We supply machine builders, who fit our equipment into their own assembly and loading cells. They want a six-axis collaborative robot arm, delivered on its own pedestal.

1. Carry 5 kg, its centre up to 100 mm ahead of the tool flange, at 900 mm reach from the vertical turning axis to the wrist centre.
2. The first three axes reach at least 220°/s, the wrist axes 450°/s.
3. The arm turns at least 300° in all on its base, and the tool at least 300° each way.
4. Repeatability ±0.05 mm.
5. People work beside it without a fence. It must not hurt them, yet should run at full speed when nobody is close.
6. It takes a screwdriver's short reaction of 20 N m about the tool axis, and a proof load of 250 N on the flange.
7. Tool flange to ISO 9409-1-50-4-M6, a four-pin M8 socket to IEC 61076-2-104, and switched air at 6 bar for three double-acting grippers. Supply leads run inside the arm; only the tool's own may hang outside.
8. Our separate cabinet holds the controller and six 200 V motor drives. It connects through a size 24B rectangular connector, which also brings 24 V, two CAN channels and air.
9. The arm's mounting face stands 700 mm above the floor, level with our customers' tables. The pedestal's foot fits a 400 mm square and takes four M16 anchors.
10. Arm at most 50 kg; with pedestal at most 100 kg.
11. Dry indoor factories, two shifts, IP40.
12. 150 a year. A middle-priced product: cost counts, but after speed and reach.
13. The maker has machining, sheet metal, welding and 3D printing, with regular suppliers of castings, forgings, extrusions, mouldings, springs, coatings, electronics, motors and transmission parts.

**Design reasoning**

**What 5 kg at full stretch asks of each joint**

I take 440 mm from shoulder to elbow and 435 mm from elbow to wrist. The forearm's axis runs 40 mm above the elbow's, and the shoulder joint sits 25 mm ahead of the turning axis. Reach is 25 + 440 + √(435² + 40²) = 902 mm. The flange stands another 136 mm out, so the load's centre is 1.11 m from J2.

With estimated link masses, J2 must hold 9.81 × (13 × 0.2 + 5 × 0.5 + 4.7 × 0.72 + 2.7 × 0.92 + 5 × 1.11) = 162 N m. The other joints follow in the same way.

| Axis | Motor and strain wave reducer | Worst need, N m | Rated / peak, N m |
|---|---|---|---|
| J1 | 750 W, belt, 80:1 | acceleration only | 118 / 304 |
| J2 | frameless, 120:1 | 162 | 178 / 459 |
| J3 | 400 W, belt, 80:1 | 61 | 71 / 178 |
| J4 | 150 W, belt, 50:1 | 13 | 16 / 50 |
| J5 | 150 W, belt, 50:1 | 13 | 16 / 39 |
| J6 | frameless, 50:1 | 20, short | 7 / 23 |

Each rating is the lesser of reducer and geared motor. At J3 the motor decides: 1.27 × 80, less about 30 % loss, is 71 N m. J2 has little in hand, so the controller limits acceleration at full reach.

I rate the axes at 370, 260, 410, 550, 550 and 820°/s. The inputs of J1 and J2 then turn at 4,933 and 5,200 rpm. Grease would allow these large units 4,800 rpm, so both run in oil.

**Where the motors and the structure can go**

| Choice | Taken | Alternative | Why it loses |
|---|---|---|---|
| J3 motor | across the arm, 200 mm below the joint, with a belt | in line with the reducer | its rear would stand 199 mm from the arm's middle; the tine ends at 78 mm |
| J2 motor | frameless, inside the hub | housed 750 W servo | 108 mm of servo and 44 mm of reducer leave 8 mm of a 160 mm hub, where leads up to 6.5 mm thick must turn |
| Large links | sand castings | milled from block | the upper arm needs a 37 kg block (149 × 160 × 576 mm), and much of its hollow waist is out of a cutter's reach |
| Pedestal column | 150 mm square tube, 5 mm wall | 100 mm square, 5 mm wall | the payload would lower the tool by 0.07 mm through column bending, against 0.02 mm |

All belts run 1:1, and each belted motor slides with its plate to tension its belt.

**Forks that do not fight their reducers**

J2, J3 and J5 each sit in a fork, with the reducer on one side and a thin bearing on the other. If both located the link along the axis, they would strain each other. So the reducer alone locates it. The second bearing's inner ring slides on a steel stub axle against a wave spring of about 100 N (90 N at J5). A pilot centres each link, or at J2 the drive flange in the left cheek, on the reducer, and a diamond pin clocks it without competing with that pilot.

J1, J4 and J6 have only their reducers' crossed roller bearings. Under the proof load that of J4 sees 250 × 0.436 m plus 16 N m of dead weight, 125 N m in all, against 187 N m allowed. J1's sees about 373 N m and J6's about 18 N m; their limits have to be checked with the supplier before that load is hung.

J1 has steel horns with polyurethane pads. J2, J3 and J5 have steel dogs that run in grooves between buffers. The stops lie 1.7° to 2.5° past the working range. J4 and J6 turn too far for such a stop and rely on their multi-turn encoders.

**Eight leads through turning joints**

Seven leads and an earth bond rise through J1. Their area fills a quarter of the 29.6 mm tube. The harness then crosses under the shoulder's floor, climbs the right cheek, and enters J2 and J3 through their hollow stubs. It makes a loop in the elbow and passes through J4.

Three saddles and one cable tie clamp it, besides the plugs. Between them it lies loose, so each joint's twist spreads over roughly 0.3 to 0.55 m. At J6 a fixed steel tube carries the tool lead through the spinning shaft to a slip ring, so tool rotation never winds it up.

**People beside the arm**

At 220°/s about J2 the payload's centre moves at 4.3 m/s, and its 5 kg then carry 46 J. A contact sensor acts only after that blow begins, so it would force a low speed all day. I sense people at a distance instead. Four boards under plastic shells, which radar sees through, carry three radars each: one looks sideways and two lean 60° to look past the link's edges. Two controllers on each board report on separate CAN channels. One radar serves each direction, so the safety case must show that its faults are found.

**The tool end**

The flange follows the ISO pattern. Behind it sit the M8 socket, a guide button and ten lamps. Three 4/2 valves on the forearm give six M5 ports, so one air tube through the joints serves three grippers.

**Making 150 a year**

| Pieces | Material and process | What that asks of the shape |
|---|---|---|
| Base, shoulder, upper arm, elbow, forearm fork | A356, sand cast and milled | walls mostly 5–7 mm, about 1.5° draft; facing seats of the J2 and J5 forks bored in one set-up |
| Neck, wrist body, J4 bracket, manifold | 6061, milled | pockets with cutter radii |
| Motor housings, tool hub, sleeve, flange | 6061, turned | related seats cut in one chucking where they must run true |
| Stub axles, rotor shafts, J2 drive flange | C45, turned | pilots and screw rings |
| J1 stops; stop dogs | C45, milled; laser cut | plain outlines |
| Pedestal; motor plates | S235, sawn or laser cut; pedestal welded | pedestal top ground after welding |
| Four shells, hood, belly cover | PC-ABS, moulded | 2.6–3 mm walls, 0.7° draft |
| Cheek covers, neck lid, tine cover, wrist cap, J1 and J4 cable tubes, saddles, radar seats | PA12, sintered | no tools; bosses where needed |
| Hatches, floor cover, backing plates | 5052 sheet, laser cut | flat |

Six moulds are a heavy outlay at this volume. I accept them for large, thin, visible covers. Reducers, motors, bearings, belts, valves and connectors are bought.

**Building it, and getting back in**

The arm grows upward from the welded pedestal, and the harness is threaded joint by joint. The J2 motor and reducer slide into the hub as one cartridge; J6 is built likewise. The elbow goes between the tines complete with J4, before the J3 reducer. The fork then plugs into the neck, and most covers come last.

The J1 belt can be tensioned in place. With the connector plate off, a jack screw draws the motor back, and a driver reaches its clamp screws through 9 mm holes in the pedestal's top. Rubber plugs then close these holes from below.

IP40 keeps out a 1 mm wire, and that sets three more details. The base's floor reaches 1 mm over the pedestal's top; if it ended 2.5 mm sooner, a slit of 1.5 mm would stay open. The right forearm shell's window leaves under 1 mm round the valve manifold, since 2 mm would let the wire in. The upper arm's shells rest on their backing plates right down to their lower ends, where a stepped rim would stand 3.5 mm open.

**Check against the brief**

| Need | Verdict |
|---|---|
| 1 Payload and reach | reach met: 902 mm; payload not shown: J2 needs 162 of 178 N m, but on estimated masses. The links must be weighed and J2's heating in its closed hub measured; if it falls short, the links must get lighter or J2 a larger drive |
| 2 Speed | met: 260°/s at the slowest main axis, 550°/s at the wrist |
| 3 Rotation | met: 340° at the base, ±360° at the tool |
| 4 Repeatability | to be tested |
| 5 People | to be tested and certified; there is no force sensor behind the radars, so in automatic running the controller halts the arm before anyone can touch it. The distance follows from its stopping time, still to be measured, and the halts cost output |
| 6 Screwdriver | met: 23 N m peak |
| 6 Proof load | to be tested; J2 needs 361 of 459 N m peak, J3 172 of 178, J5 35 of 39 |
| 7, 8 Tool and cabinet interfaces | tool side met: four M6 on a 50 mm circle, four-pin M8 socket, six valve ports; cabinet side not shown: one of the two 17 mm supply cables must also carry the air, since they take up both glands, and that cable and the connector's contacts have to be laid out |
| 9 Pedestal | met: 700 mm high, 340 mm square foot, four 18 mm anchor holes |
| 10 Mass | met by estimate: 44.5 kg, and 83.5 kg with pedestal |
| 11 IP40 | missed: covers keep fingers out, except behind the left forearm shell, but running gaps exceed 1 mm and have no seals. Felt rings must close the running gaps, and that shell needs a closed rim; the rings' seats have to be worked out and their drag tested |
| 11 Two-shift life | to be tested, the twisting leads first; the reducers' life has to be calculated from a duty cycle, which the buyer has yet to give |
| 12 Cost | not costed; quotes for drives, castings and moulds must come in before release |

Two more weak spots remain. The J2 brake holds 3 × 120 = 360 N m, just under the 361 N m needed if power fails under the proof load at full reach. Servo brakes usually hold about their motor's rated torque, so those of J3 and J5 would fall further short: 1.27 × 80 = 102 of 172 N m, and 0.48 × 50 = 24 of 35 N m. J4's falls as short as J5's when the wrist is bent sideways. The proof weights therefore hang just above a stand that catches them if a brake slips. Whether the arm must hold this load without power is still open with the buyer; if so, J2 to J5 need stronger brakes. The joint ranges also let the arm meet itself or its pedestal, so the controller refuses any move that would bring them together.

The model that follows has no felt rings yet, and no closed rim on the left forearm shell. I won't release the arm until both are in place, the open points in the table are settled, and the halt and the guard against such collisions are proven; the stand need only be ready for the first proof load.

design.py (build123d, millimetres) builds the pieces and their assembly, and ends with product, the parts list, where each made piece names the folder of its shop programs. Its other words: bodies: what moves as one, the first standing still; joins: how the copies of a body hold; joints: a tree, each at 0 in the pose drawn; couples: gears, screws, belts and cables; cables: drawn only; order: each copy with the way it comes from, and how far; show: about six seconds of the product at work; stands: false if it is held, hung or bolted down; mounted: what a wall, door or bench holds; yearly: how many are made in a year; spec: the ratings, loads, sizes and flows of such a product; drives: what moves each axis; tools: tool points with their payload. Part 1 of 5:

FILE: design.py
"""Six-axis collaborative arm, 5 kg at 900 mm, on its pedestal."""

import math
from collections import defaultdict
from functools import cache
from typing import NamedTuple

from build123d import *


X, Y, Z = Vector(1, 0, 0), Vector(0, 1, 0), Vector(0, 0, 1)
UP = (Align.CENTER, Align.CENTER, Align.MIN)

# ---- Axes. Each link is drawn in its own frame: x forward, y to the robot's left, z up.
SHOULDER_X, SHOULDER_Z = 25, 374
UPPER_ARM, ELBOW_OFFSET, FOREARM, TOOL_FACE = 440, 40, 435, 135.7
POSE = {"J1": 0, "J2": -3.5, "J3": 34.5, "J4": 0, "J5": 59, "J6": -70}
LIMITS = {"J1": (-170, 170), "J2": (-85, 120), "J3": (-165, 45), "J4": (-190, 190), "J5": (-110, 110), "J6": (-360, 360)}

# ---- Pedestal
STAND_H = 700  # height of the mounting face
STAND_T, STAND_TOP, STAND_CORNER = 15.88, 280, 10
STAND_FACED = 15.6  # the top plate is ground flat after welding
COLUMN, COLUMN_CORNER = 150, 8
COLUMN_WALL = 5
FLOOR_PLATE, ANCHOR_PITCH, ANCHOR_HOLE = 340, 280, 18

# ---- Base
DRAFT = 1.5  # degrees on all castings, from the parting at y = 0
FOOT, FOOT_T, FOOT_CORNER, FOOT_PITCH, FOOT_SEAT = 190, 15, 8, 165, 12
DRUM_FOOT_R, DRUM_TOP_R, BASE_H, DRUM_WALL, DRUM_BLEND = 89, 104, 229, 6, 6
BOX_BACK, BOX_HALF, BOX_TOP, BOX_WALL, BOX_EDGE = -156, 62, 179, 7, 7
PAD_Z, PAD_L, PAD_H, PAD_Y, PAD_PITCH = 206, 60, 20, 107, 41  # lifting pads at the rim
MARK_W, MARK_H, MARK_X = 20, 11, 106  # zero mark of J1

# ---- Shoulder
SHOULDER_FOOT = BASE_H + 1
CHEEK_R, CHEEK_IN, CHEEK_OUT, FORK_FLOOR = 67.5, 81.5, 116, 272
CHEEK_EDGE = 4
# level sections: z, middle x, half length, half width, fullness
SHOULDER_ROWS = [(SHOULDER_FOOT - 10, 0, 104, 104, 2), (260, 2, 101, 103, 2.05), (290, 7, 97, 105.5, 2.25), (320, 14, 101, 110.5, 2.9), (350, 22, 112, 114.5, 4.4),
                 (380, 25, 122, CHEEK_OUT, 6), (415, 25, 126, CHEEK_OUT, 6), (450, 25, 126, 115, 6)]
CHEEK_FRONT = [(130, 215), (112, 240), (90, 270), (82, 300), (88, 338)]
CHEEK_BACK = [(-124, 215), (-108, 238), (-84, 264), (-60, 297), (-48, 335)]
# the gap between the cheeks: x, height of its floor, corner radius
GAP_ROWS = [(-130, 236, 42), (-104, 245, 40), (-78, 262, 32), (-52, 271, 24), (-26, FORK_FLOOR, 22), (0, FORK_FLOOR, 22)]
COVER_SEAM = [(102, 460), (102, 340), (98, 295), (89, 237)]  # y, z

# ---- Upper arm
HUB_R, HUB_HALF, ARM_WALL, ARM_EDGE = 67, 80, 5, 4
TINE_IN, TINE_FLOOR, TINE_OUT, TINE_R, SHELL_START = 60, 68, 78, 68, 202
ARM_FRONT = [(60, 22), (45, 56), (35, 100), (34, 150), (39, 205), (47, 260), (58, 340)]  # x, z
ARM_BACK = [(-62, 22), (-63, 56), (-65, 100), (-68, 150), (-74, 205), (-80, 260), (-81, 340)]
ARM_WIDTH = [(63, 10), (61, 75), (63.5, 118), (70, 152), (78, 185), (82, 215)]  # half width, z
CROTCH = [(49, 215), (44, 246), (30, 272), (8, 289), (-18, 293), (-52, 285), (-76, 262), (-89, 225)]
CROTCH_R, HUB_BLEND, BEAD = 14, 8, (1.6, 0.4)  # the bead along the parting: width and height

# ---- Blue shells: place along the link, from and to across it, height of the crown above the rim
SHELL_WALL, BACKING_T = 2.6, 0.91  # a backing plate closes each shell but the forearm's left one where it overhangs its link
MOULD_DRAFT = 0.7  # degrees; also on the flat sides of hood and belly cover
FACETS = [(1, 0), (0.99, 0.25), (0.955, 0.5), (0.865, 0.71), (0.73, 0.875), (0.55, 0.965), (0.28, 0.993), (0, 1)]  # half a section
ARM_SHELL = [(SHELL_START, -67, 42, 24), (226, -77, 49, 26), (250, -84, 53, 29), (305, -90, 61, 33), (375, -83, 70, 36), (435, -73, 75, 39), (507, -70, 74, 39)]
FORE_SHELL_RIGHT = [(176, -31, 15, 19), (198, -38, 23, 23), (214, -50, 38, 32), (232, -59, 53, 41), (260, -60, 62, 48), (300, -60, 64, 51), (352, -61, 62, 50), (372, -60, 59, 44),
                    (398, -51, 54, 32), (415, -48, 50, 28), (435, -45, 46, 27), (480, -45, 45, 27)]
FORE_SHELL_LEFT = [(176, -31, 15, 16), (198, -38, 23, 20), (214, -52, 39, 28), (232, -62, 55, 36), (260, -63, 65, 44), (310, -63, 66, 46), (355, -63, 66, 46), (394, -59, 63, 43),
                   (418, -51, 54, 32), (436, -47, 49, 28), (482, -47, 47, 26)]

# ---- Elbow, drawn about the forearm's axis
ELBOW_FRONT, ELBOW_HALF, ELBOW_WALL, ELBOW_R, ELBOW_BOSS_R, ELBOW_BOSS_Y = 150, 52, 5, 64, 61, 58.5
ELBOW_TOP, ELBOW_BOTTOM, ELBOW_NAPE, ELBOW_EDGE, BOSS_BLEND = 49, -55, (-42, 22), 2.5, (16, 6)
COVER_HALF, COVER_WALL, COVER_GAP = 53, 3, 0.9
COVER_SPLIT = [(-50, -47), (-130, -3)]  # the seam between hood and belly cover
# hood and belly: x, z on the crown, and x, z where the flat side begins
ELBOW_SKIN = [(150, 47, 150, 47), (144, 69, 140, 58), (129, 88, 124, 68), (105, 99, 103, 75), (70, 97, 70, 72), (20, 89, 20, 65), (-26, 80, -24, 55), (-59, 65, -47, 41),
              (-86, 37, -72, 20), (-110, 1, -96, -6), (-111, -38, -97, -41), (-99, -85, -86, -78), (-74, -123, -63, -111), (-30, -144, -26, -128), (15, -146, 13, -130),
              (55, -131, 47, -117), (88, -101, 77, -90), (112, -77, 104, -69), (133, -67, 127, -61), (139, -52, 135, -52)]
SKIN_LEVELS = [(0, -0.04), (10, -0.035), (20, -0.025), (30, -0.01), (38, 0.02), (44, 0.17), (49, 0.57), (COVER_HALF, 1)]  # y, and how far toward the side's outline

# ---- Forearm
NECK_BACK, NECK_FRONT, NECK_TOP, NECK_BOTTOM, NECK_RIGHT, NECK_LEFT, LID_Y = 151, 238, 48, -54, -50, 42, 52
FORK_HALF, FORK_WALL, FORK_NOSE_R, FORK_TAPER_X, FORK_IN = 53, 6, 40, 345, 46.5
FORK_CROTCH = [(490, -FORK_IN), (398, -FORK_IN), (380, -35), (360, -20), (349, 3), (349, 41), (372, 41), (400, FORK_IN), (490, FORK_IN)]  # x, y

# ---- Wrist and tool end, x toward the tool
WRIST_R, WRIST_HALF, WRIST_BOSS_R, WRIST_BOSS_Y, WRIST_FRONT = 40, 35, 38, 45, 46
CAP_ROWS = [(0, 55), (8, 54.9), (16, 54.2), (23, 52.5), (29, 49.5), (33, 46), (WRIST_HALF, 42)]  # y, radius
CAP_TAPER, CAP_CORNER = 0.1, 12  # share of the cap's depth that is left at the front; its corners there
WRIST_CORNER = 3  # the body's front corners clear the fork while the buffers of J5 give
TOOL_R = 45


# ======== Drives ========

PITCHES = {3: 0.5, 4: 0.7, 5: 0.8, 6: 1, 8: 1.25}
CLEARANCE = {3: 3.4, 4: 4.5, 5: 5.5, 6: 6.6, 8: 9}
HEAD = {3: 5.5, 4: 7, 5: 8.5, 6: 10, 8: 13}
KEY_SIZE = {3: 2.5, 4: 3, 5: 4, 6: 5, 8: 6}
FIT = 0.03  # play of a pilot, taken off the shaft
PRESS, SLIP = 0.04, 0.02  # outer rings of bearings are pressed in; inner rings slide on
PIN_GRIP, PIN_PLAY, TUBE_PLAY = 0.03, 0.02, 0.4  # pins in their reamed holes; printed tubes in their bores
LIMITER, LIMITER_HEAD, LIMITER_HOLE = (6, 4.3), (7.6, 0.8), 5.95  # headed steel sleeves under the M4 screws of plastic covers
LEAD_IN = 0.5
PILOT = 2  # depth of the recesses that centre outputs and pulleys
DOWEL, DOWEL_GRIP, MASTER = (4, 10), 0.01, 3  # dowels and diamond pins, m6 in H7; the holes in which a gauge pin finds an axis' zero
DIAMOND_LAND, DIAMOND_RELIEF = 1.2, 30  # beside a pilot, a pin bears only on two lands across the radius: their width, and the degrees of the flats
END_FLOAT, WAVE_T, WAVE_BITE = 2, 0.5, 0.6  # the second bearing of a fork floats on a wave spring: its fitted height, its strip, and how much higher it is when free


class Ring(NamedTuple):
    """A circle of screws."""
    pcd: float
    count: int
    m: int
    start: float = 0

    def at(self, centre=(0, 0)):
        turns = [math.radians(self.start + 360 * k / self.count) for k in range(self.count)]
        return [(centre[0] + self.pcd / 2 * math.cos(t), centre[1] + self.pcd / 2 * math.sin(t)) for t in turns]


class Reducer(NamedTuple):
    """A strain wave unit on its crossed roller bearing; z = 0 is the flange's face toward the input."""
    name: str
    ratio: int
    grams: tuple  # housing, output, input
    flange: float
    flange_t: float
    flange_screws: Ring
    body: float
    depth: float
    out: float
    out_z: float
    out_screws: Ring
    end: float
    end_z: float
    end_screws: Ring
    shaft: float
    bore: float

    @property
    def dowel(self):
        return [(self.out_screws.pcd / 2, 0)]


# The two large units run in oil: on grease their inputs would bear only 4800 rpm
J1_GEAR = Reducer("cable-through unit 32, 80 to 1, 118 N m, oil-filled for 7000 rpm, 12 long threads", 80, (3060, 900, 400), 147, 11, Ring(132, 12, 5), 115, 32.5, 97, 25, Ring(72, 12, 5, 15), 54, -39.5, Ring(45, 6, 4), 44, 36)
J2_GEAR = Reducer("high-torque unit 32, 120 to 1, 178 N m, oil-filled for 7000 rpm", 120, (1850, 720, 330), 126, 10, Ring(116, 12, 5), 106, 24, 92, 20, Ring(72, 12, 6, 15), 44, -24, Ring(34, 6, 4), 30, 9)
J3_GEAR = Reducer("full-length high-torque unit 25, 80 to 1, 82 N m", 80, (980, 560, 160), 110, 8, Ring(100, 12, 4), 88, 3, 76, 45, Ring(54, 12, 5, 15), 28, -7, Ring(20, 4, 3), 26, 12)
J4_GEAR = Reducer("cable-through unit 20, 50 to 1, 25 N m, tilting moment 187 N m, 12 long threads", 50, (985, 300, 95), 90, 7, Ring(82, 12, 3), 70, 25.5, 62, 20, Ring(50, 12, 4, 15), 32, -30.5, Ring(26.5, 6, 3), 26, 21)
J5_GEAR = Reducer("short unit 20, 50 to 1, 17 N m", 50, (370, 200, 80), 78, 6, Ring(70, 8, 3, 22.5), 62, 5, 54, 23, Ring(36, 8, 3, 22.5), 32, -8, Ring(25.5, 6, 3), 20, 12)
J6_GEAR = Reducer("hat-type high-torque unit 14, full-length teeth, 50 to 1, 7 N m, bore 7", 50, (260, 110, 50), 70, 6, Ring(62, 8, 3), 54, 8, 45, 20.5, Ring(34, 6, 3, 30), 27, -11, Ring(19, 4, 3), 14, 7)
OUTPUT_PROUD = 3  # how far an output stands above its housing


class Servo(NamedTuple):
    """An AC servo with brake and absolute encoder; z = 0 is its mounting face."""
    name: str
    grams: tuple  # stator, rotor, brake, encoder
    side: float
    flange_t: float
    screws: Ring
    pilot: float
    shaft: float
    shaft_l: float
    key: float
    lengths: tuple  # stator, brake, encoder
    encoder: float


SERVO_750 = Servo("AC servo motor 750 W, 200 V, 2.39 N m, short frame 80", (1650, 600, 450, 150), 80, 9, Ring(90, 4, 6, 45), 70, 19, 35, 6, (58, 22, 28), 48)
SERVO_400 = Servo("AC servo motor 400 W, 200 V, 1.27 N m, frame 60", (850, 300, 280, 120), 60, 7, Ring(70, 4, 5, 45), 50, 14, 26, 5, (66, 26, 24), 46)
SERVO_150 = Servo("AC servo motor 150 W, 200 V, 0.48 N m, frame 40", (410, 130, 140, 70), 40, 5, Ring(46, 2, 4, 45), 30, 8, 24, 3, (60, 24, 20), 34)
SERVO_PILOT = 2.5


class Belt(NamedTuple):
    """A round-tooth belt on two equal pulleys."""
    pitch: float
    width: float
    teeth: int
    span: float
    toothed: tuple  # where the driven pulley's teeth begin and end, from the reducer's input
    hub: float  # length of the motor pulley's hub

    @property
    def radius(self):
        return self.teeth * self.pitch / (2 * math.pi)

    @property
    def tip(self):
        return self.radius - TOOTH[self.pitch][0]

    @property
    def middle(self):
        return sum(self.toothed) / 2


TOOTH = {3: (0.38, 1.28, 1.98, 0.85), 5: (0.57, 2.16, 3.18, 1.17)}  # HTD: pitch line to land, depth and width of the groove, back of the belt
J1_BELT, J3_BELT = Belt(5, 15, 40, 80, (0, 15.5), 8), Belt(5, 9, 24, 200, (0, 10.5), 8)
J4_BELT, J5_BELT = Belt(3, 6, 40, 45, (10.5, 18.5), 6), Belt(3, 6, 40, 120, (0, 8), 6)
PULLEY_FLANGE, PULLEY_PLAY = 1, 1.6
ARM_BEARING, J5_BEARING = (60, 78, 10), (40, 52, 7)  # bore, outside, width
WAVES = {ARM_BEARING: (6, 100), J5_BEARING: (5, 90)}  # the spring of each: its waves, and its force in N when fitted


class Cartridge(NamedTuple):
    """A frameless motor with brake and encoder behind a reducer; z runs along the joint toward the reducer's output."""
    joint: str
    gear: Reducer
    seat: float  # of the reducer's flange
    ratings: tuple  # motor in N m, brake in N m, plug in A
    grams: tuple  # stator, rotor, brake, its disc, encoder, its ring, plug
    stator: tuple  # outside, bore, stack
    stack_at: float
    windings: tuple  # outside, overhang
    rotor: tuple  # outside, bore
    bearing: tuple  # bore, outside, width, number
    brake: tuple  # outside, length, disc
    encoder: tuple  # outside, length, ring
    screws: Ring
    plate_t: float
    plug: tuple  # u, u, v, v, height
    lead: tuple  # u, v, diameter of the sleeved phase lead
    earth: Ring

    @property
    def wall(self):
        return self.stack_at - self.windings[1] - WINDING_GAP

    @property
    def back(self):
        return self.wall - self.bearing[2] - PILOT

    @property
    def brake_back(self):
        return self.back - self.brake[1]

    @property
    def encoder_back(self):
        return self.brake_back - self.encoder[1]

    @property
    def plate_back(self):
        return self.encoder_back - self.plate_t

    @property
    def pilot(self):
        return self.bearing[1] - 3

    @property
    def plug_screws(self):
        u0, u1, v0, v1, _ = self.plug
        return [(u0 + 4, (v0 + v1) / 2), (u1 - 4, (v0 + v1) / 2)]


WINDING_GAP, INSULATION, SPIGOT_L, DISC_GAP, SHAFT_FLAT, EARTH_TURN = 2, 0.4, 1.5, 0.5, 0.8, -22.5


class Dog(NamedTuple):
    """A curved steel bar on three screws, with its groove and buffers."""
    name: str
    r: float
    width: float
    t: float
    m: int
    groove: tuple  # width, depth
    buffer: tuple  # diameter, height, Shore A
    overrun: float  # degrees past the range


class Stop(NamedTuple):
    """A steel dog on a fork runs in a groove of the link between its tines, with a buffer at each end. Angles run from x toward z."""
    joint: str
    dog: float
    size: Dog
    side: int = -1  # the tine that carries the dog

    @property
    def ends(self):
        reach = DOG_HALF + 2 * math.degrees(math.asin((self.size.width + self.size.buffer[0]) / 4 / self.size.r)) + self.size.overrun
        return self.dog + LIMITS[self.joint][0] - reach, self.dog + LIMITS[self.joint][1] + reach

    @property
    def master(self):
        return sum(self.ends) / 2 + 180


DOG_HALF = 16  # degrees from screw to screw
ARM_DOG, WRIST_DOG = Dog("Stop", 50.5, 11.5, 7.94, 6, (12.5, 8), (12.4, 7, 90), 2.5), Dog("J5 stop", 32, 6, 6.35, 3, (6.6, 6.5), (6.5, 6, 95), 2)
J2_STOP, J3_STOP, J5_STOP = Stop("J2", 120, ARM_DOG), Stop("J3", 90, ARM_DOG), Stop("J5", 180, WRIST_DOG, 1)

# ======== Layout of the joints: seats, screws and boards ========

# ---- Base and J1
DECK_Z, DECK_T, DECK_R = 207, 12, 95
SHELF_Z, SHELF_T, SHELF_FRONT, SHELF_HOLE, J1_PLATE_Z, J1_PLATE_T = 138, 7, -20, 78, 136, 6.35
J1_MOTOR = (-J1_BELT.span, 0)
J1_PLATE_SCREWS, J1_PLATE_GUIDES, GUIDE = [(-126.5, 14), (-126.5, -14)], [(-29, 33), (-29, -33)], (7, 5.2, 7)  # the plate slides on two sleeves in front, which are longer than the thickest plate, and is clamped behind
J1_PLATE_PADS = [(-130, -123, -20, 20), (-38, SHELF_FRONT, -40, 40)]
J1_PLATE = (-138, -19, -42, 42)
JACK_LUG, JACK_Z, DRIVER_HOLE = (-146, -141, -7, 7), J1_PLATE_Z - J1_PLATE_T / 2, 9  # a screw draws the plate back; the driver for its clamp comes up through the pedestal's top
SLIDE = 2  # each way, to tension a belt
STOP_R, STOP_W, STOP_FOOT, STOP_HORN, STOP_ANGLES, STOP_PAD = 84, 16, 7, (3.4, 15), (-21, -11, 11, 21), (12, 7, 2)  # horn: half its angle, height
BOX_FLOOR = (-139, 8)  # closes the box where it overhangs the pedestal, and laps 1 mm over its top: to x, thickness
BOX_FRAME, BOX_MOUTH = 8, (-45, 45, 14, 164)
REAR_PLATE, REAR_PLATE_T = (-60, 60, 2, 176), 4.76
REAR_SCREWS = [(y, z) for y in (-51.5, 51.5) for z in (20, 90, 160)]
PLUG_AT, PLUG_CUTOUT = (22, 86), (35, 112)
PLUG_SCREWS = [(PLUG_AT[0] + y, PLUG_AT[1] + z) for y in (-16, 16) for z in (-65, 65)]  # size 24B bulkhead housing
EARTH_SCREWS = [(-25, 30), (-10, 150)]  # for the supply's earth, and for the bond to the shoulder
BATTERY_HATCH, BATTERY_MOUTH, HATCH_T = (-150, -90, 18, 116), (-141, -99, 31, 103), 1.9
BATTERY_HATCH_SCREWS = [(x, z) for x in (-145, -95) for z in (24, 110)]
BATTERY_AT, BATTERY_BOARD, BATTERY_PITCH, CLINCH_POST = (-120, 67), (68, 34), (60, 26), (4.2, 8)
BATTERY_PLUG, BASE_SADDLE_AT = (25, 0), (-105, 72)
FOOT_SCREWS = [(u * FOOT_PITCH / 2, v * FOOT_PITCH / 2) for u in (-1, 1) for v in (-1, 1)]
FOOT_DOWELS = [(62, -82), (-62, 82)]
PAD_SCREWS = [(-PAD_PITCH / 2, PAD_Z), (PAD_PITCH / 2, PAD_Z)]
MARK_PIN, MARK_HEAD, MARK_PIN_Z = (2.5, 6), (4.4, 1.5), 3.8  # round-headed grooved pins, 1.5 d from the split
J1_OUT = DECK_Z + J1_GEAR.out_z

# ---- Shoulder and J2
J2_AT = (SHOULDER_X, SHOULDER_Z)
WELL, WELL_FLOOR, FLOOR_COVER, FLOOR_COVER_T, FLOOR_SCREWS = 84, 242, 100, 3.04, Ring(92, 4, 3, 45)
GALLERY = [(56, 225), (92, 225), (92, 243), (74, 256), (56, 263)]  # r, z of the hollow under the floor
TUNNEL_HALF, TUNNEL_Z, CHANNEL_FLOOR, CHANNEL_TOPS = 21, (247, 266), 87.5, {1: 306, -1: 317}
TUNNEL_WALL = 10  # the tunnel crosses the hollow as a closed box, which ties both cheeks to the hub
CHEEK_BORE, CHEEK_POCKET, CHEEK_SEAT, J2_FLANGE = 96, 117, 94, 116
J2_DRIVE_SCREWS = Ring(106, 12, 5)
STUB_BORE, STUB_FLANGE, STUB_T, STUB_WAY, STUB_SCREWS = 72, 90, 4, 52, Ring(81, 6, 4)  # the stub axles of J2 and J3
CHEEK_SCREWS = [(28, 437, 102), (76, 334, 101.5), (-27, 334, 101.5), (-28, 243, 90), (28, 243, 90)]  # x, z, y of the seat
CHEEK_FACE_SCREWS = STUB_SCREWS._replace(count=2)  # two of the stub's screws are long, and hold the cover too
CHEEK_SADDLE, CHEEK_EARTH, TUNNEL_EASE = (8, 283), (10, 283), 9
TAB_STEPS, TAB_TOP, TAB_SCREWS = [(32, -84), (58, -62)], 262, [(70, 256), (70, 243)]
LIMITER_SCREW = (65, 309.5)  # closes the thread for a block that narrows the range of J2
J2_SEAT, HUB_ROOM_R, HUB_RING_Y, HUB_MOUTH = HUB_HALF - J2_GEAR.out_z, 59, 44, 128
J2_BACK, J2_HOUSING_SCREWS, J2_HOUSING_PILOT = J2_SEAT - J2_GEAR.depth, Ring(97, 6, 4), 89
J2_MOTOR = Cartridge("J2", J2_GEAR, J2_SEAT, (2.4, 3, 16), (430, 150, 400, 50, 40, 25, 10), (85, 63, 23), 5.5, (80.6, 5.5), (61.8, 51), (20, 32, 7, 6804), (66, 22, 48), (66, 8, 40),
                     Ring(57, 4, 3, 45), 3.04, (-15, 15, -27, -13, 14), (-33, -16, 4), Ring(80, 1, 3, 245))

# ---- Upper arm and J3
J3_AT, J3_BELT_LEAN = (0, UPPER_ARM), 5
J3_MOTOR = (-J3_BELT.span * math.sin(math.radians(J3_BELT_LEAN)), UPPER_ARM - J3_BELT.span * math.cos(math.radians(J3_BELT_LEAN)))
TINE_POCKET = [(0, UPPER_ARM, 57), (-52, 310, 10), (-52, 214, 10), (18, 214, 10)]
J3_PLATE, J3_PLATE_T, J3_PLATE_PITCH, J3_WINDOW = (84, 70), 6.35, (73, 40), (63, 66)
ARM_WINDOW, LEAD_HOLE = (-36, 8, 208, 264), (-16, 281)
J3_OUT = TINE_FLOOR + J3_GEAR.flange_t - J3_GEAR.out_z
ARM_SHELL_SCREWS, ARM_SHELL_PEGS = [(-70, 250), (-70, 320), (-64, 392)], [(37, 250), (57, 400)]
ARM_RIM = TINE_OUT + BACKING_T
ARM_BACKING = [(2, 433, 73), (25, 308, 115), (-53, 245, 28), (-56, 216, 13), (14, 236, 34), (34, 240, 17)]
ARM_BACKING_WINDOW = [(0, UPPER_ARM, 57), (-52, 310, 10), (-52, 221, 10), (18, 221, 10)]
ARM_CLAMP_HOLES = [(-69, 360), (60, 415)]  # they hold the casting while it is milled
ARM_PLUGS, ARM_PLUG_SEAT = [(23, 126), (-56, 126)], 59.5
ARM_SENSOR, ARM_SENSOR_LIFT = (-10, 335), 30
SENSOR_BOARD, SENSOR_PITCH, BOARD_T = (76, 50), (68, 42), 1.6
SENSOR_PLUGS, PLUG_LIFT = (-9, 9), 2.2  # two bus sockets along one edge; height of their wires
# Each board has a radar that looks sideways, and at each end one that leans toward the plane in which the link swings; together they see all round it
RADAR, RADAR_TILT, RADAR_AT, RADAR_SEAT_T, RADAR_PLUG = (20, 3.5), 60, (11, -3), 5, 33  # side and thickness; its back from the board's screws
SADDLE, BASE_SADDLE, SADDLE_ROOF = (36, 27, 5.6), (52, 43, 6.6), 2.4  # screws apart, width and height of the gap
SADDLE_RIB, SQUEEZE, STEP_ROOM = 4, 0.5, 0.6  # a stepped rib under the roof clamps each lead: its width, how far it presses in, and how much wider a step is than its lead
ARM_SADDLE = (-10, 296)

# ---- Elbow and J4
J3_IN_ELBOW = (0, -ELBOW_OFFSET)
ELBOW_DRIVE_Y, ELBOW_BEARING_Y, ELBOW_BULKHEAD = 21, -43, 113
J4_SEAT, J4_MOUTH, J4_HUMP, J4_MASTER = 125, 91, 100, (-35, -39)
J4_OUT = J4_SEAT + J4_GEAR.out_z
BRACKET_X, BRACKET_T, BRACKET_FOOT, BRACKET_TOP, BRACKET_HALF, BRACKET_EAR, TONGUE_R = 46, 16, 16, 89, 34, (45, 28), 15
BRACKET_MID, BRACKET_FRONT, BRACKET_PAD, PAD_STOCK = BRACKET_X + BRACKET_T / 2, BRACKET_X + BRACKET_T, 23, 2.5
BRACKET_SCREWS, BRACKET_DOWELS = [(BRACKET_MID, y) for y in (-39.5, 39.5)], [(BRACKET_MID, y) for y in (-29, 29)]
J4_MOTOR, J4_WINDOW, J4_PLATE, J4_PLATE_T, J4_PLATE_SCREWS = (0, J4_BELT.span), (42, 46), (-32, 32, 23, 84), 4.76, [(y, z) for y in (-25.5, 25.5) for z in (58, 74)]
HOOD_PAD, HOOD_PAD_Z, HOOD_PAD_T = (16, 36), BRACKET_TOP + COVER_WALL, 6.5
HOOD_SCREWS = [(BRACKET_MID, y) for y in (-9, 9)]
BELLY_SCREWS = [(100, -60), (0, -110)]  # x, z of the bosses

# ---- Forearm and J5
NECK_WALL, NECK_CORNER, NECK_FLOOR, NECK_BOSS = 6, 10, 156, 70
NECK_ROOM = (NECK_RIGHT + NECK_WALL, NECK_LEFT - NECK_WALL, NECK_BOTTOM + NECK_WALL, NECK_TOP - NECK_WALL)
NECK_MID = (NECK_TOP + NECK_BOTTOM) / 2
NECK_WINDOW, SPIGOT_BACK, SPIGOT_WALL = (162, 214, -38, 32), 220, 8
CROSS_SCREWS, CROSS_DOWELS = [(229, NECK_MID + z) for z in (-15, 0, 15)], [(229, NECK_MID + z) for z in (-28, 28)]
J4_TUBE_SCREWS = Ring(33, 2, 3, 90)
# The bus is tied to a finger on the J4 tube, so that its twist ends there and not in its plug
FINGER, FINGER_L, FINGER_LIP, BUS_LOOP = (12, 16, -6, 0), 27, 1.5, (42, 35)  # loop: ahead of the neck's floor, drop
TIE_AT, TIE, TIE_HEAD, TIE_BITE = 23, (2.5, 1), (4.5, 3.5), 0.2  # band: width, thickness; head: width, height
# The wrist's leads and its air are plugged at a plate on the fork's spigot, under the neck's lid
BULKHEAD_T, BULKHEAD_SCREWS, BULKHEAD_WINDOW, BULKHEAD_THREAD = 3.04, [(-4, NECK_MID + z) for z in (-41, 41)], (13, 28, -30, 24), (12, 1)
BULKHEAD_PORTS = {"J5": (-13, 8), "J6": (3, 8), "air": (-7, -8)}
LID_SCREWS = [(x, NECK_MID + z) for x in (158, 214) for z in (-45.5, 45.5)]
HUB_BOARD_AT, HUB_BOARD, HUB_BOARD_PITCH, HUB_BOARD_Y = (188, NECK_MID), (60, 44), (52, 36), 36
HUB_PLUGS = {"bus": (0, 17), "left": (17, -8), "right": (-17, -8), "valves": (0, -17)}
FORK_ROOM = [(NECK_FRONT + 7, -47), (378, -47), (366, -35), (353, -22), (343, 2), (343, 47), (NECK_FRONT + 7, 47)]
J5_AT, J5_MOTOR = (FOREARM, 0), (FOREARM - J5_BELT.span, 0)
J5_PLATE, J5_PLATE_T, J5_PLATE_PITCH, J5_WINDOW = (70, 44), 4.76, (54, 22), (46, 42)
J5_STUB_BORE, J5_STUB_SCREWS, J5_MASTER_R = 48, Ring(57, 4, 3, 45), 34.5
J5_OUT = -FORK_HALF - J5_GEAR.flange_t + J5_GEAR.out_z
FORK_WINDOWS = {1: (252, 336, -19, 19), -1: (255, 277, -16, 16)}  # the left one opens the plug of J5 to a finger
FORK_SENSORS, FORK_LIFT = {1: (360, 0), -1: (279, 0)}, 25
FORE_SHELL_SCREWS, FORE_SHELL_PEGS = [(x, -47) for x in (258, 300, 342)], [(246, 42), (362, 40)]
FORE_RIM = {1: FORK_HALF, -1: FORK_HALF + BACKING_T}
FORE_BACKING = [(205, -8, 28), (239, -27, 32), (364, -17, 43), (417, -126, -78), (435, 0, 44), (364, -23, 82), (310, 31, 32), (256, 21, 39)]
FORE_BACKING_WINDOW = [(255, -30.5, 8), (416, -40.5, -5), (FOREARM, 0, 39.5), (416, 40.5, -5), (255, 30.5, 8)]
FORE_BACKING_SCREWS = [(321, -45), (314, 42)]
TINE_COVER = [(248, -33, 8), (FORK_TAPER_X, -21, 20), (FOREARM, 0, 35), (FORK_TAPER_X, 26, 20), (248, 38, 8)]  # the black cover under the left shell
TINE_COVER_H, TINE_COVER_WALL, TINE_COVER_EDGE, TINE_COVER_SCREWS, TINE_COVER_LEADS = 20, 2, 6, [(256, -29), (256, 33)], [(315, -9), (315, 9)]
SHELL_LUGS, SHELL_LUG_D, SHELL_LUG_Y, PILOT_HOLE = [(268, 55), (322, 55)], 8.5, (57, 67), 2.5
FORK_HATCH, FORK_HATCH_INSET, FORK_HATCH_MOUTH = (283, 317, -40, -6), 4, (290, 310, -33, -13)
FORK_RECESS, FORK_PLUGS = (255, 284, 1, 19), [(266, 8, 1), (276, 8, 1), (262, 25, 0), (284, 25, 0)]  # x, y, how deep it lies
MANIFOLD, MANIFOLD_T, PORT_X, PORT_PITCH = (322, 396, -35, 35), 9, 382, 10
MANIFOLD_SCREWS = [(x, z) for x in (354, 379, 392) for z in (-31, 31)]
VALVES, VALVE, VALVE_SUPPLY, VALVE_OUTLET, VALVE_SCREWS = (-20, 0, 20), (324, 363, 15, 9), 343, 353, (329, 359.5)
PORTS = [(PORT_X, z + way * PORT_PITCH / 2) for z in VALVES for way in (-1, 1)]
VALVE_RAIL, RAIL_LEAD, RAIL_PIN = (10, 62), (318, -27), (2, 2)
PORT_WINDOW = (373, 396.4, -35.4, 35.4)  # close round the manifold

# ---- Wrist and J6
WRIST_BORE, WRIST_DRIVE_Y = 55, -31
J6_SEAT, J6_RING, J6_RING_FRONT, J6_STEP = 56, 88, 64.5, 53
J6_OUT = J6_SEAT + J6_GEAR.out_z
J6_SCREWS = [(u * 40 * math.sin(math.radians(a)), v * 40 * math.cos(math.radians(a))) for a in (30, 49) for u in (-1, 1) for v in (-1, 1)]
J6_MOTOR = Cartridge("J6", J6_GEAR, J6_SEAT, (0.42, 0.5, 10), (110, 38, 115, 15, 18, 10, 4), (50, 35, 14), 25, (46.8, 4), (33.8, 26), (12, 21, 5, 6801), (42, 17, 29), (42, 8, 26),
                     Ring(35, 3, 3, 90), 4, (-11, 11, -17, -7, 12), (-21, -9, 2.6), Ring(48.6, 1, 3, 240))
LINER_HUB = (12, 6)
CAP_SCREW_X, CAP_DIMPLES = 35, Ring(17, 4, 5, 45)
SLEEVE_BACK, SLEEVE_SEAM, SLEEVE_SEAT, SLEEVE_BORE, SLEEVE_LIP, TOOL_HUB_FRONT = 68.3, 78, 82, 79, 114, 81.5
SLEEVE_SCREW_X, SLEEVE_SCREW_ANGLES, CLOCK_PIN, CLOCK_X, CLOCK_ANGLE = 72.5, range(30, 360, 60), (3, 8), 71.5, 120
LAMP_X, LAMP, LAMP_SURROUND, LAMP_ANGLES = 88, (7.5, 4.5), (11, 8, 0.7), range(18, 360, 36)
BUTTON_X, BUTTON_ANGLE, SOCKET_X, SOCKET_ANGLES, SOCKET_THREAD, SOCKET_SEAT = 104.5, 185, 107.5, (-40, 0), (8, 1), (12.5, 0.5)
FLANGE_D, FLANGE_BACK, FLANGE_SCREWS, FLANGE_DOWEL = 86, 119, Ring(72, 6, 3), [(0, 36)]
BOSS_D, BOSS_H, RECESS_D, RECESS_H, TOOL_SCREWS, TOOL_THREAD, TOOL_PIN = 63, 6.5, 31.5, 6.7, Ring(50, 4, 6, 45), 11, (6, 7.1)  # ISO 9409-1-50-4-M6; the pin hole is reamed 6.5 deep
TOOL_BOARD, TOOL_BOARD_HOLE, TOOL_BOARD_SCREWS, BOARD_LIFT = 76, 14.5, Ring(62, 3, 3, 90), 4
TOOL_PLUGS = {"slip ring": (0, -17), "button": (-18, -6), "socket": (-14, 16)}
J6_TUBE, J6_TUBE_END, SLIP_RING = (6, 0.5), 81, (12.5, 82.5, 102.5)  # liner of the rotor shaft; capsule: diameter, from, to


# ======== Features ========

def spot(way, level, at):
    """The point `at` on a face square to `way`: (y, z) across x, (x, z) across y, (x, y) across z."""
    u, v = at
    return Vector(level, u, v) if abs(way.X) > 0.5 else Vector(u, level, v) if abs(way.Y) > 0.5 else Vector(u, v, level)


def seat(point, way):
    """A place whose z points along `way`."""
    return Location(Plane(origin=point, z_dir=way, x_dir=Y if abs(way.X) > 0.5 else X))


def grid(centre, pitch):
    return [(centre[0] + u * pitch[0] / 2, centre[1] + v * pitch[1] / 2) for u in (-1, 1) for v in (-1, 1)]


def around(centre, size):
    return centre[0] - size[0] / 2, centre[0] + size[0] / 2, centre[1] - size[1] / 2, centre[1] + size[1] / 2


def rectangle(box, r):
    """The corner circles (u, v, r) of a rounded rectangle, anticlockwise."""
    u0, u1, v0, v1 = box
    return [(u0 + r, v0 + r, r), (u1 - r, v0 + r, r), (u1 - r, v1 - r, r), (u0 + r, v1 - r, r)]


def slot(centre, width, du, dv):
    return [(centre[0] - du, centre[1] - dv, width / 2), (centre[0] + du, centre[1] + dv, width / 2)]


def polar(centre, r, angle):
    return centre[0] + r * math.cos(math.radians(angle)), centre[1] + r * math.sin(math.radians(angle))


def bent_slot(centre, r, width, start, end):
    """The corner circles of a slot along an arc."""
    half = width / 2
    return [(*polar(centre, r, start), half), (*centre, r + half - 0.01), (*polar(centre, r, end), half), (*centre, half + 0.01 - r)]


def wrapped(circles):
    """The arcs (start, middle, end) of a band round the circles; a negative radius is a hollow corner."""
    normals = []
    for (u0, v0, r0), (u1, v1, r1) in zip(circles, circles[1:] + circles[:1]):
        normals.append(math.atan2(v1 - v0, u1 - u0) - math.acos((r0 - r1) / math.hypot(u1 - u0, v1 - v0)))
    arcs = []
    for k, (u, v, r) in enumerate(circles):
        sweep = math.copysign((normals[k] - normals[k - 1]) * math.copysign(1, r) % (2 * math.pi), r)
        arcs.append([(u + r * math.cos(normals[k - 1] + sweep * t), v + r * math.sin(normals[k - 1] + sweep * t)) for t in (0, 0.5, 1)])
    return arcs


def outline(circles, way=Z, level=0):
    """The face inside that band."""
    arcs = [[spot(way, level, p) for p in arc] for arc in wrapped(circles)]
    with BuildLine() as line:
        for arc, following in zip(arcs, arcs[1:] + arcs[:1]):
            ThreePointArc(*arc)
            Line(arc[2], following[0])
    return Face(line.wire())


class Holes(NamedTuple):
    """Holes that are cut from the side `way`. kind: drill, flat (a counterbore), well (a moulded one), sink, ream, tap, bore, or seat (a bore H7 with a lead-in)."""
    kind: str
    way: Vector
    points: list
    d: float
    depth: float
    fine: float = 0

    @property
    def pitch(self):
        return self.fine or PITCHES.get(self.d, 0)

    def tools(self):
        pitch = self.pitch
        with BuildPart() as tool:
            Cylinder(self.d / 2, self.depth, align=(Align.CENTER, Align.CENTER, Align.MAX))
            if self.kind == "tap":
                Cylinder(round(self.d - pitch, 1) / 2, self.depth + 3 * pitch, align=(Align.CENTER, Align.CENTER, Align.MAX))
            if self.kind == "seat":
                Cone(self.d / 2, self.d / 2 + LEAD_IN, LEAD_IN, align=(Align.CENTER, Align.CENTER, Align.MAX))
            if self.kind == "well":
                Cone(self.d / 2, self.d / 2 + slope(self.depth, MOULD_DRAFT), self.depth, align=(Align.CENTER, Align.CENTER, Align.MAX))
            if self.kind == "sink":
                Cone(self.d / 2, self.d + 0.1, self.d / 2 + 0.1, align=(Align.CENTER, Align.CENTER, Align.MAX))
        return [seat(point, self.way) * tool.part for point in self.points]


class Pocket(NamedTuple):
    way: Vector
    level: float
    circles: list
    depth: float

    def tools(self):
        return [Solid.extrude(outline(self.circles, self.way, self.level), -self.way * self.depth)]


def holes(kind, way, level, at, d, depth, fine=0):
    return Holes(kind, way, [spot(way, level, p) for p in at], d, depth, fine)


def clocked(way, level, gear, centre=(0, 0), depth=DOWEL[1] / 2 + 1):
    """The seat of the diamond pin that clocks a link to its reducer's output."""
    return holes("ream", way, level, [(centre[0] + u, centre[1] + v) for u, v in gear.dowel], DOWEL[0] - DOWEL_GRIP, depth)


def mastered(way, level, at, depth):
    return holes("ream", way, level, [at], MASTER, depth)


def dog_screws(stop, centre):
    return [polar(centre, stop.size.r, stop.dog + k * DOG_HALF) for k in (-1, 0, 1)]


def dog_holes(stop, level, centre, depth):
    """Through the right tine of a fork."""
    return [holes("drill", -Y, level, dog_screws(stop, centre), CLEARANCE[stop.size.m], depth), mastered(-Y, level, polar(centre, stop.size.r, stop.master), depth)]


def dog_groove(stop, level, centre):
    width, depth = stop.size.groove
    return Pocket(stop.side * Y, level, bent_slot(centre, stop.size.r, width, *stop.ends), depth)


def stop_groove(stop, level, centre):
    """In the right face of the link between the tines."""
    return [dog_groove(stop, level, centre), mastered(-Y, level, polar(centre, stop.size.r, stop.master), 7)]


def tapped(way, level, ring, centre=(0, 0), depth=None):
    return holes("tap", way, level, ring.at(centre), ring.m, depth or 2 * ring.m + 1)


def cleared(way, level, ring, depth, centre=(0, 0)):
    return holes("drill", way, level, ring.at(centre), CLEARANCE[ring.m], depth)


def cut(features):
    """Takes the features out of the part that is being built."""
    for feature in features:
        add(feature.tools(), mode=Mode.SUBTRACT)


def prism(circles, way, level, length):
    return Solid.extrude(outline(circles, way, level), way * length)


def rod(d, way, level, at, length):
    return Solid.make_cylinder(d / 2, length, Plane(origin=spot(way, level, at), z_dir=way))


def post(d, way, level, at, length):
    """A moulded rod; it widens along `way`."""
    return Solid.make_cone(d / 2, d / 2 + slope(length, MOULD_DRAFT), length, Plane(origin=spot(way, level, at), z_dir=way))


def flared(circles, way, level, length):
    """A moulded prism; it widens along `way`."""
    ends = [outline([(u, v, r + slope(step, MOULD_DRAFT)) for u, v, r in circles], way, level + step * sum(way)).outer_wire() for step in (0, length)]
    return Solid.make_loft(ends, ruled=True)


def brick(x0, x1, y0, y1, z0, z1):
    return Solid.make_box(abs(x1 - x0), abs(y1 - y0), abs(z1 - z0), Plane(origin=(min(x0, x1), min(y0, y1), min(z0, z1))))


class Turned(NamedTuple):
    """A round piece: its steps (diameter, from z, to z) outside and inside; outer corners are chamfered."""
    outside: list
    inside: list
    edge: float = LEAD_IN

    def side(self, steps, out):
        """One wall as (r, z), with rising z."""
        points = []
        for k, (d, z0, z1) in enumerate(steps):
            for z, other, way in ((z0, k - 1, 1), (z1, k + 1, -1)):
                rise = out * (d - steps[other][0]) / 2 if 0 <= other < len(steps) else 9
                edge = min(self.edge, 0.3 * rise)
                points += [(d / 2 - out * edge, z), (d / 2, z + way * edge)][::way] if rise > 0 and d else [(d / 2, z)]
        return points

    def section(self):
        with BuildSketch(Plane.XZ) as sketch:
            Polygon(*self.side(self.outside, 1), *self.side(self.inside, -1)[::-1], align=None)
        return sketch.sketch


class Plate(NamedTuple):
    """A flat piece, cut out of sheet: outline, openings, round holes (u, v, d), and the holes that are drilled."""
    t: float
    circles: list
    openings: list = []
    rounds: list = []
    drilled: list = []


def flat(plate):
    with BuildPart() as part:
        extrude(outline(plate.circles) if len(plate.circles) > 1 else Face(Wire.make_circle(plate.circles[0][2])), amount=plate.t, dir=Z)
        for circles in plate.openings:
            extrude(outline(circles), amount=plate.t, dir=Z, mode=Mode.SUBTRACT)
        for u, v, d in plate.rounds:
            with Locations((u, v)):
                Hole(d / 2)
        cut(plate.drilled)
    return part.part


def turned(shape, features=()):
    with BuildPart() as part:
        revolve(shape.section(), axis=Axis.Z)
        cut(features)
    return part.part


def sized(at, d):
    return [(u, v, d) for u, v in at]


# ======== Outer shapes ========

def side_plane(y):
    """A plane across y, drawn in x and z."""
    return Plane(origin=(0, y, 0), x_dir=X, z_dir=-Y)


def end_plane(x):
    """A plane across x, drawn in y and z."""
    return Plane(origin=(x, 0, 0), x_dir=Y, z_dir=X)


def slope(distance, angle=DRAFT):
    return distance * math.tan(math.radians(angle))


def drafted(outline, half, angle=DRAFT):
    """A side outline drawn out to both sides of the parting. outline(inset) gives its wire in x and z."""
    return Solid.make_loft([side_plane(y) * outline(slope(abs(y), angle)) for y in (-half, 0, half)], ruled=True)


def inward(points, by):
    """The points of an anticlockwise curve, moved to its inside."""
    moved = []
    for k, (u, v) in enumerate(points):
        (u0, v0), (u1, v1) = points[max(k - 1, 0)], points[min(k + 1, len(points) - 1)]
        run = math.hypot(u1 - u0, v1 - v0)
        moved.append((u - by * (v1 - v0) / run, v + by * (u1 - u0) / run))
    return moved


def arched(front, back, centre, radius, inset):
    """Two flanks that rise into a half circle."""
    (u, v), r = centre, radius - inset
    front, back = [(a - inset, b) for a, b in front], [(a + inset, b) for a, b in back]
    with BuildLine() as line:
        Spline(*front, (u + r, v), tangents=(Vector(front[1]) - Vector(front[0]), Y))
        ThreePointArc((u + r, v), (u, v + r), (u - r, v))
        Spline(*back, (u - r, v), tangents=(Vector(back[1]) - Vector(back[0]), Y))
        Line(back[0], front[0])
    return line.wire()


def even(rows, count):
    """Rows at even steps, on curves that pass through the given ones without overshoot."""
    steps = [math.hypot(b[0] - a[0], max(abs(v - u) for u, v in zip(a[1:], b[1:]))) for a, b in zip(rows, rows[1:])]
    rates = [[(v - u) / h for u, v in zip(a, b)] for a, b, h in zip(rows, rows[1:], steps)]
    slopes = [rates[0], *([2 * p * q / (p + q) if p * q > 0 else 0 for p, q in zip(a, b)] for a, b in zip(rates, rates[1:])), rates[-1]]
    out = []
    for i in range(count):
        s, k = i * sum(steps) / (count - 1), 0
        while k < len(steps) - 1 and s > steps[k]:
            s, k = s - steps[k], k + 1
        t, h = s / steps[k], steps[k]
        out.append([(1 + 2 * t) * (1 - t) ** 2 * a + t * (1 - t) ** 2 * h * p + t * t * (3 - 2 * t) * b + t * t * (t - 1) * h * q
                    for a, b, p, q in zip(rows[k], rows[k + 1], slopes[k], slopes[k + 1])])
    return out


def shell_body(rows, noses, place, wall=0.0):
    """A smooth half shell, closed over the two depths in noses; with wall, the room in it. place(along, across, up) gives a point."""
    lean = lambda k, i: (rows[min(k + 1, len(rows) - 1)][i] - rows[max(k - 1, 0)][i]) / (rows[min(k + 1, len(rows) - 1)][0] - rows[max(k - 1, 0)][0])
    rows = [(r[0], *(r[i] + way * wall * math.hypot(1, lean(k, i)) for i, way in ((1, 1), (2, -1), (3, -1)))) for k, r in enumerate(rows)]
    ends = []
    for (tip, low, high, crown), depth, way in zip((rows[0], rows[-1]), noses, (1, -1)):
        mid, half = (low + high) / 2, (high - low) / 2
        ends.append([(tip + way * (depth - (depth - wall) * u), mid - half * math.sqrt(1 - u * u), mid + half * math.sqrt(1 - u * u), crown * h) for u, h in FACETS[1:-1]])
    sections, rim = [], -1 if wall else 0
    for along, low, high, crown in even(ends[0] + rows[1:-1] + ends[1][::-1], 36):
        mid, half = (low + high) / 2, (high - low) / 2
        points = [place(along, mid + half * u, rim + (crown - rim) * h) for u, h in FACETS + [(-u, h) for u, h in FACETS[-2::-1]]]
        sections.append(Wire([Edge.make_spline(points, parameters=list(range(len(points)))), Edge.make_line(points[-1], points[0])]))
    # Both tips end on a narrow drafted flat
    start, stop, tilt = ends[0][0][0] + 0.3, ends[1][0][0] - 0.3, slope(60, 4)
    tips = Face(Wire.make_polygon([place(along, -150, up) for along, up in ((start, -2), (stop, -2), (stop - tilt, 58), (start + tilt, 58))]))
    return (Solid.make_loft(sections) & Solid.extrude(tips, place(0, 300, 0) - place(0, 0, 0))).solid()


@cache
def arm_shell_body(side, wall=0.0):
    return shell_body(ARM_SHELL, (20, 70), lambda z, x, up: Vector(x, side * (ARM_RIM + up), z), wall)


@cache
def fore_shell_body(side, wall=0.0):
    return shell_body(FORE_SHELL_LEFT if side > 0 else FORE_SHELL_RIGHT, (14, 44), lambda x, z, up: Vector(x, side * (FORE_RIM[side] + up), z), wall)


def box_outline(inset, bottom=-20):
    with BuildSketch() as sketch:
        Polygon((BOX_BACK - 20, bottom), (0, bottom), (0, BOX_TOP - inset), (BOX_BACK - 20, BOX_TOP - inset), align=None)
    return sketch.wire()


def drum_radius(z):
    return DRUM_FOOT_R + (DRUM_TOP_R - DRUM_FOOT_R) * (z - FOOT_T) / (BASE_H - FOOT_T)

def lug(length, height, reach, at, way):
    """A drafted pad with round corners that stands out to `at`."""
    with BuildPart() as pad:
        with BuildSketch(Plane(origin=at, x_dir=way.cross(Z), z_dir=-way)):
            RectangleRounded(length, height, 4)
        extrude(amount=reach, taper=-3)
        fillet(pad.faces().sort_by(Axis(at, way))[-1].edges(), 1.5)
    return pad.part


@cache
def base_body(stock=0):
    """The base's outside; stock lengthens it at the faces that are machined."""
    with BuildPart() as box:
        add(drafted(box_outline, BOX_HALF))
        fillet(box.edges().filter_by(Axis.X).group_by(Axis.Z)[-2], BOX_EDGE)
    with BuildPart() as foot:
        with BuildSketch(Plane.XY.offset(-20)):
            RectangleRounded(FOOT, FOOT, FOOT_CORNER)
        extrude(amount=40)
        with BuildSketch(end_plane(0)):
            Polygon((-FOOT, -20), (FOOT, -20), (FOOT, FOOT_T + 1.5 - slope(FOOT, 1.2)), (0, FOOT_T + 1.5), (-FOOT, FOOT_T + 1.5 - slope(FOOT, 1.2)), align=None)
        extrude(amount=FOOT, both=True, mode=Mode.INTERSECT)
        with BuildSketch():
            edge = FOOT / 2 - 0.2
            Polygon(*[(u * (edge - slope(abs(v) * FOOT, 1.2)), v * FOOT) for u, v in ((1, -1), (1, 0), (1, 1), (-1, 1), (-1, 0), (-1, -1))], align=None)
        extrude(amount=40, both=True, mode=Mode.INTERSECT)
    with BuildPart() as base:
        with BuildSketch(Plane.XZ):
            with BuildLine():
                toe, top = DRUM_FOOT_R + DRUM_BLEND - 2, BASE_H + 20
                Polyline((DRUM_FOOT_R + 0.6, FOOT_T + 8), (drum_radius(top), top), (0, top), (0, 0), (toe, 0), (toe, FOOT_T - 1))
                RadiusArc((toe, FOOT_T - 1), (DRUM_FOOT_R + 0.6, FOOT_T + 8), DRUM_BLEND * 2)
            make_face()
        revolve(axis=Axis.Z)
        add([box.part, foot.part])
        add([lug(PAD_L, PAD_H, 12, Vector(0, side * PAD_Y, PAD_Z), side * Y) for side in (1, -1)])
        add(lug(MARK_W, 2 * MARK_H, 5, Vector(MARK_X, 0, BASE_H), X))
        if not stock:
            with Locations((BOX_BACK, 0, 0)):
                Box(400, 400, BASE_H, align=(Align.MIN, Align.CENTER, Align.MIN), mode=Mode.INTERSECT)
    return base.part


def oval(z, middle, length, width, fullness):
    turns = [2 * math.pi * k / 32 for k in range(32)]
    reach = [(abs(math.cos(t)) ** fullness + abs(math.sin(t)) ** fullness) ** (-1 / fullness) for t in turns]
    points = [Vector(middle + length * r * math.cos(t), width * r * math.sin(t), z) for r, t in zip(reach, turns)]
    return Wire([Edge.make_spline(points, periodic=True, parameters=list(range(33)))])


@cache
def shoulder_envelope(wall=0.0):
    """Round at the foot, flat at the cheeks."""
    with BuildPart() as body:
        add(Solid.make_loft([oval(z, x, a - wall, b - wall, n) for z, x, a, b, n in SHOULDER_ROWS]))
        add(drafted(lambda inset: arched(CHEEK_FRONT, CHEEK_BACK, (SHOULDER_X, SHOULDER_Z), CHEEK_R + 2.5, inset + wall), 125, 2), mode=Mode.INTERSECT)
        if not wall:
            fillet([e for e in body.edges() if abs(e.center().Y) > 90 and e.center().Z > SHOULDER_Z], CHEEK_EDGE)
    return body.part


@cache
def shoulder_gap():
    sections = []
    for x, floor, corner in GAP_ROWS + [(-x, floor, corner) for x, floor, corner in GAP_ROWS[-2::-1]]:
        with BuildSketch(end_plane(x)) as sketch:
            with Locations((0, floor)):
                Rectangle(2 * CHEEK_IN, 460 - floor, align=(Align.CENTER, Align.MIN))
            fillet(vertices().group_by(Axis.Y)[0], corner)
        sections.append(sketch.sketch.wire())
    return Solid.make_loft(sections)


def arm_block(wall=0.0):
    """Side outline and front outline of the upper arm, cut by each other."""
    flank = [(y - wall, z) for y, z in ARM_WIDTH]
    with BuildPart() as arm:
        with BuildSketch(end_plane(0)):
            with BuildLine():
                Spline(*flank, tangents=(Vector(flank[1]) - Vector(flank[0]), Y))
                Polyline(flank[-1], (flank[-1][0], 520), (0, 520))
                Line((0, flank[0][1]), flank[0])
                mirror(about=Plane.YZ)
            make_face()
        extrude(amount=120, both=True)
        add(drafted(lambda inset: arched(ARM_FRONT, ARM_BACK, (0, UPPER_ARM), TINE_R, inset + wall), 90), mode=Mode.INTERSECT)
    return arm.part


def crotch_cut(half, drop=0.0):
    """The gap between the upper arm's tines."""
    with BuildPart() as gap:
        with BuildSketch(side_plane(0)):
            with BuildLine():
                floor = inward(CROTCH, drop)
                Spline(*floor)
                Polyline(floor[0], (90, floor[0][1]), (90, 530), (floor[-1][0], 530), floor[-1])
            make_face()
        extrude(amount=half, both=True)
        if not drop:
            fillet([e for e in gap.edges() if e.geom_type != GeomType.LINE], CROTCH_R)
    return gap.part


@cache
@cache
def arm_body():
    """The upper arm's outside, before its fork is opened."""
    with BuildPart() as arm:
        add(arm_block())
        corners = [e for e in arm.edges() if abs(e.center().Y) > 50 and e.center().Z > 30 and e.bounding_box().size.Z > 20]
        fillet(corners, ARM_EDGE)
        for side in (1, -1):
            with BuildSketch(side_plane(0)):
                Circle(HUB_R + 1)
            extrude(amount=side * HUB_HALF, taper=1.1)
        waist = [e for e in arm.edges() if e.geom_type == GeomType.BSPLINE and all(math.hypot(p.X, p.Z) < HUB_R + 1.1 for p in (e @ 0, e @ 1))]
        fillet(waist, HUB_BLEND)
    return arm.part


def arm_bead():
    width, height = BEAD
    with BuildPart() as bead:
        with BuildSketch(side_plane(-width / 2)):
            add(Face(arched(ARM_FRONT, ARM_BACK, (0, UPPER_ARM), TINE_R, -height)))
            Circle(HUB_R + 1 + height)
        extrude(amount=-width)
        add(crotch_cut(width, -height), mode=Mode.SUBTRACT)
    return bead.part


def elbow_outline(inset, front=ELBOW_FRONT):
    r = ELBOW_R - inset
    nape, rear = (ELBOW_NAPE[0] + 0.7 * inset, ELBOW_NAPE[1] - inset), (-r * math.cos(math.radians(10)), r * math.sin(math.radians(10)) - ELBOW_OFFSET)
    chin = (math.sqrt(r * r - (ELBOW_BOTTOM + inset + ELBOW_OFFSET) ** 2), ELBOW_BOTTOM + inset)
    rise = (ELBOW_TOP - ELBOW_NAPE[1]) / (ELBOW_FRONT - ELBOW_NAPE[0])
    with BuildLine() as line:
        Polyline(chin, (front, chin[1]), (front, ELBOW_TOP - inset + rise * (front - ELBOW_FRONT)), nape, rear)
        ThreePointArc(rear, (0, -ELBOW_OFFSET - r), chin)
    return line.wire()


@cache
@cache
def elbow_body(front=ELBOW_FRONT):
    with BuildPart() as blends:
        for side in (1, -1):
            with BuildSketch():
                with BuildLine():
                    toe, head = (ELBOW_BOSS_R + BOSS_BLEND[0], side * (ELBOW_HALF - 0.5)), (ELBOW_BOSS_R - 4, side * (ELBOW_HALF + BOSS_BLEND[1]))
                    Polyline(toe, (head[0], toe[1]), head)
                    SagittaArc(head, toe, -side * 0.9)
                make_face()
            revolve(axis=Axis.Y)
    with BuildPart() as elbow:
        add(drafted(lambda inset: elbow_outline(inset, front), ELBOW_HALF))
        chamfer([e for e in elbow.edges().filter_by(GeomType.LINE) if abs(e.center().Y) > ELBOW_HALF - 1 and e.center().Z > ELBOW_NAPE[1]], ELBOW_EDGE)
        for side in (1, -1):
            with BuildSketch(side_plane(-side * ELBOW_HALF)):
                with Locations((0, -ELBOW_OFFSET)):
                    Circle(ELBOW_BOSS_R)
            extrude(amount=side * (ELBOW_BOSS_Y - ELBOW_HALF), taper=12)
        add(Pos(0, 0, -ELBOW_OFFSET) * blends.part & drafted(lambda inset: elbow_outline(inset + ELBOW_EDGE + 0.5, front), ELBOW_BOSS_Y))
    return elbow.part


@cache
def elbow_skin(wall=0.0):
    """Hood and belly cover as one body."""
    sections = []
    for y, share in [(-y, share) for y, share in SKIN_LEVELS[:0:-1]] + SKIN_LEVELS:
        points = inward([(a + (c - a) * share, b + (d - b) * share) for a, b, c, d in ELBOW_SKIN], wall * (1 - 0.6 * max(share, 0)))
        points = [Vector(u, y * (1 - wall / COVER_HALF), v) for u, v in points]
        sections.append(Wire([Edge.make_spline(points, parameters=list(range(len(points)))), Edge.make_line(points[-1], points[0])]))
    return Solid.make_loft(sections)


def fork_outline(inset, back=NECK_FRONT):
    r, top, bottom = FORK_NOSE_R + 1 - inset, NECK_TOP + 0.7 - inset, NECK_BOTTOM - 0.7 + inset
    upper, lower = [(FOREARM + r * math.sin(a), way * r * math.cos(a)) for a, way in ((math.radians(5), 1), (math.radians(9), -1))]
    with BuildLine() as line:
        Polyline(upper, (FORK_TAPER_X, top), (back, top), (back, bottom), (FORK_TAPER_X, bottom), lower)
        ThreePointArc(lower, (FOREARM + r, 0), upper)
    return line.wire()


@cache
def fork_gap():
    with BuildPart() as gap:
        with BuildSketch():
            Polygon(*FORK_CROTCH[::-1], align=None)
            fillet([v for v in vertices() if v.X < 385 and v.Y < 10], 25)
            fillet([v for v in vertices() if v.X < 352 and v.Y > 35], 5)
        extrude(amount=70, both=True)
    return gap.part


def cap_body(wall=0.0):
    """The wrist's rounded cap, filled."""
    sections = []
    for y, r in [(-y, r) for y, r in CAP_ROWS[:0:-1]] + CAP_ROWS:
        lip, r, end = WRIST_R + 2 + (r - WRIST_R - 2) * CAP_TAPER - 1.5 * wall, r - wall, WRIST_FRONT - 0.4 - wall
        back = [(r * math.cos(math.radians(a)), r * math.sin(math.radians(a))) for a in range(90, 271, 20)]
        flank = [(end, lip), (0.7 * end, r - 0.62 * (r - lip)), (0.37 * end, r - 0.2 * (r - lip))]
        points = [Vector(u, y * (1 - wall / WRIST_HALF), v) for u, v in flank + back + [(u, -v) for u, v in flank[::-1]]]
        sections.append(Wire([Edge.make_spline(points, parameters=list(range(len(points)))), Edge.make_line(points[-1], points[0])]))
    return Solid.make_loft(sections)



BASE = Pos(0, 0, STAND_H)
SHOULDER = BASE * Rot(0, 0, POSE["J1"])
ARM = SHOULDER * Pos(SHOULDER_X, 0, SHOULDER_Z) * Rot(0, POSE["J2"], 0)
ELBOW = ARM * Pos(0, 0, UPPER_ARM) * Rot(0, POSE["J3"], 0) * Pos(0, 0, ELBOW_OFFSET)
FORE = ELBOW * Rot(POSE["J4"], 0, 0)
WRIST = FORE * Pos(FOREARM, 0, 0) * Rot(0, POSE["J5"], 0)
TOOL = WRIST * Rot(POSE["J6"], 0, 0)


# ======== Pedestal ========

STAND_TOP_PLATE = Plate(STAND_FACED, rectangle(around((0, 0), (STAND_TOP, STAND_TOP)), STAND_CORNER),
                        drilled=[holes("tap", Z, STAND_FACED, FOOT_SCREWS, 8, STAND_FACED), holes("ream", Z, STAND_FACED, FOOT_DOWELS, 6 - PIN_GRIP, 10.6),
                                 holes("drill", Z, STAND_FACED, J1_PLATE_SCREWS, DRIVER_HOLE, STAND_FACED)])
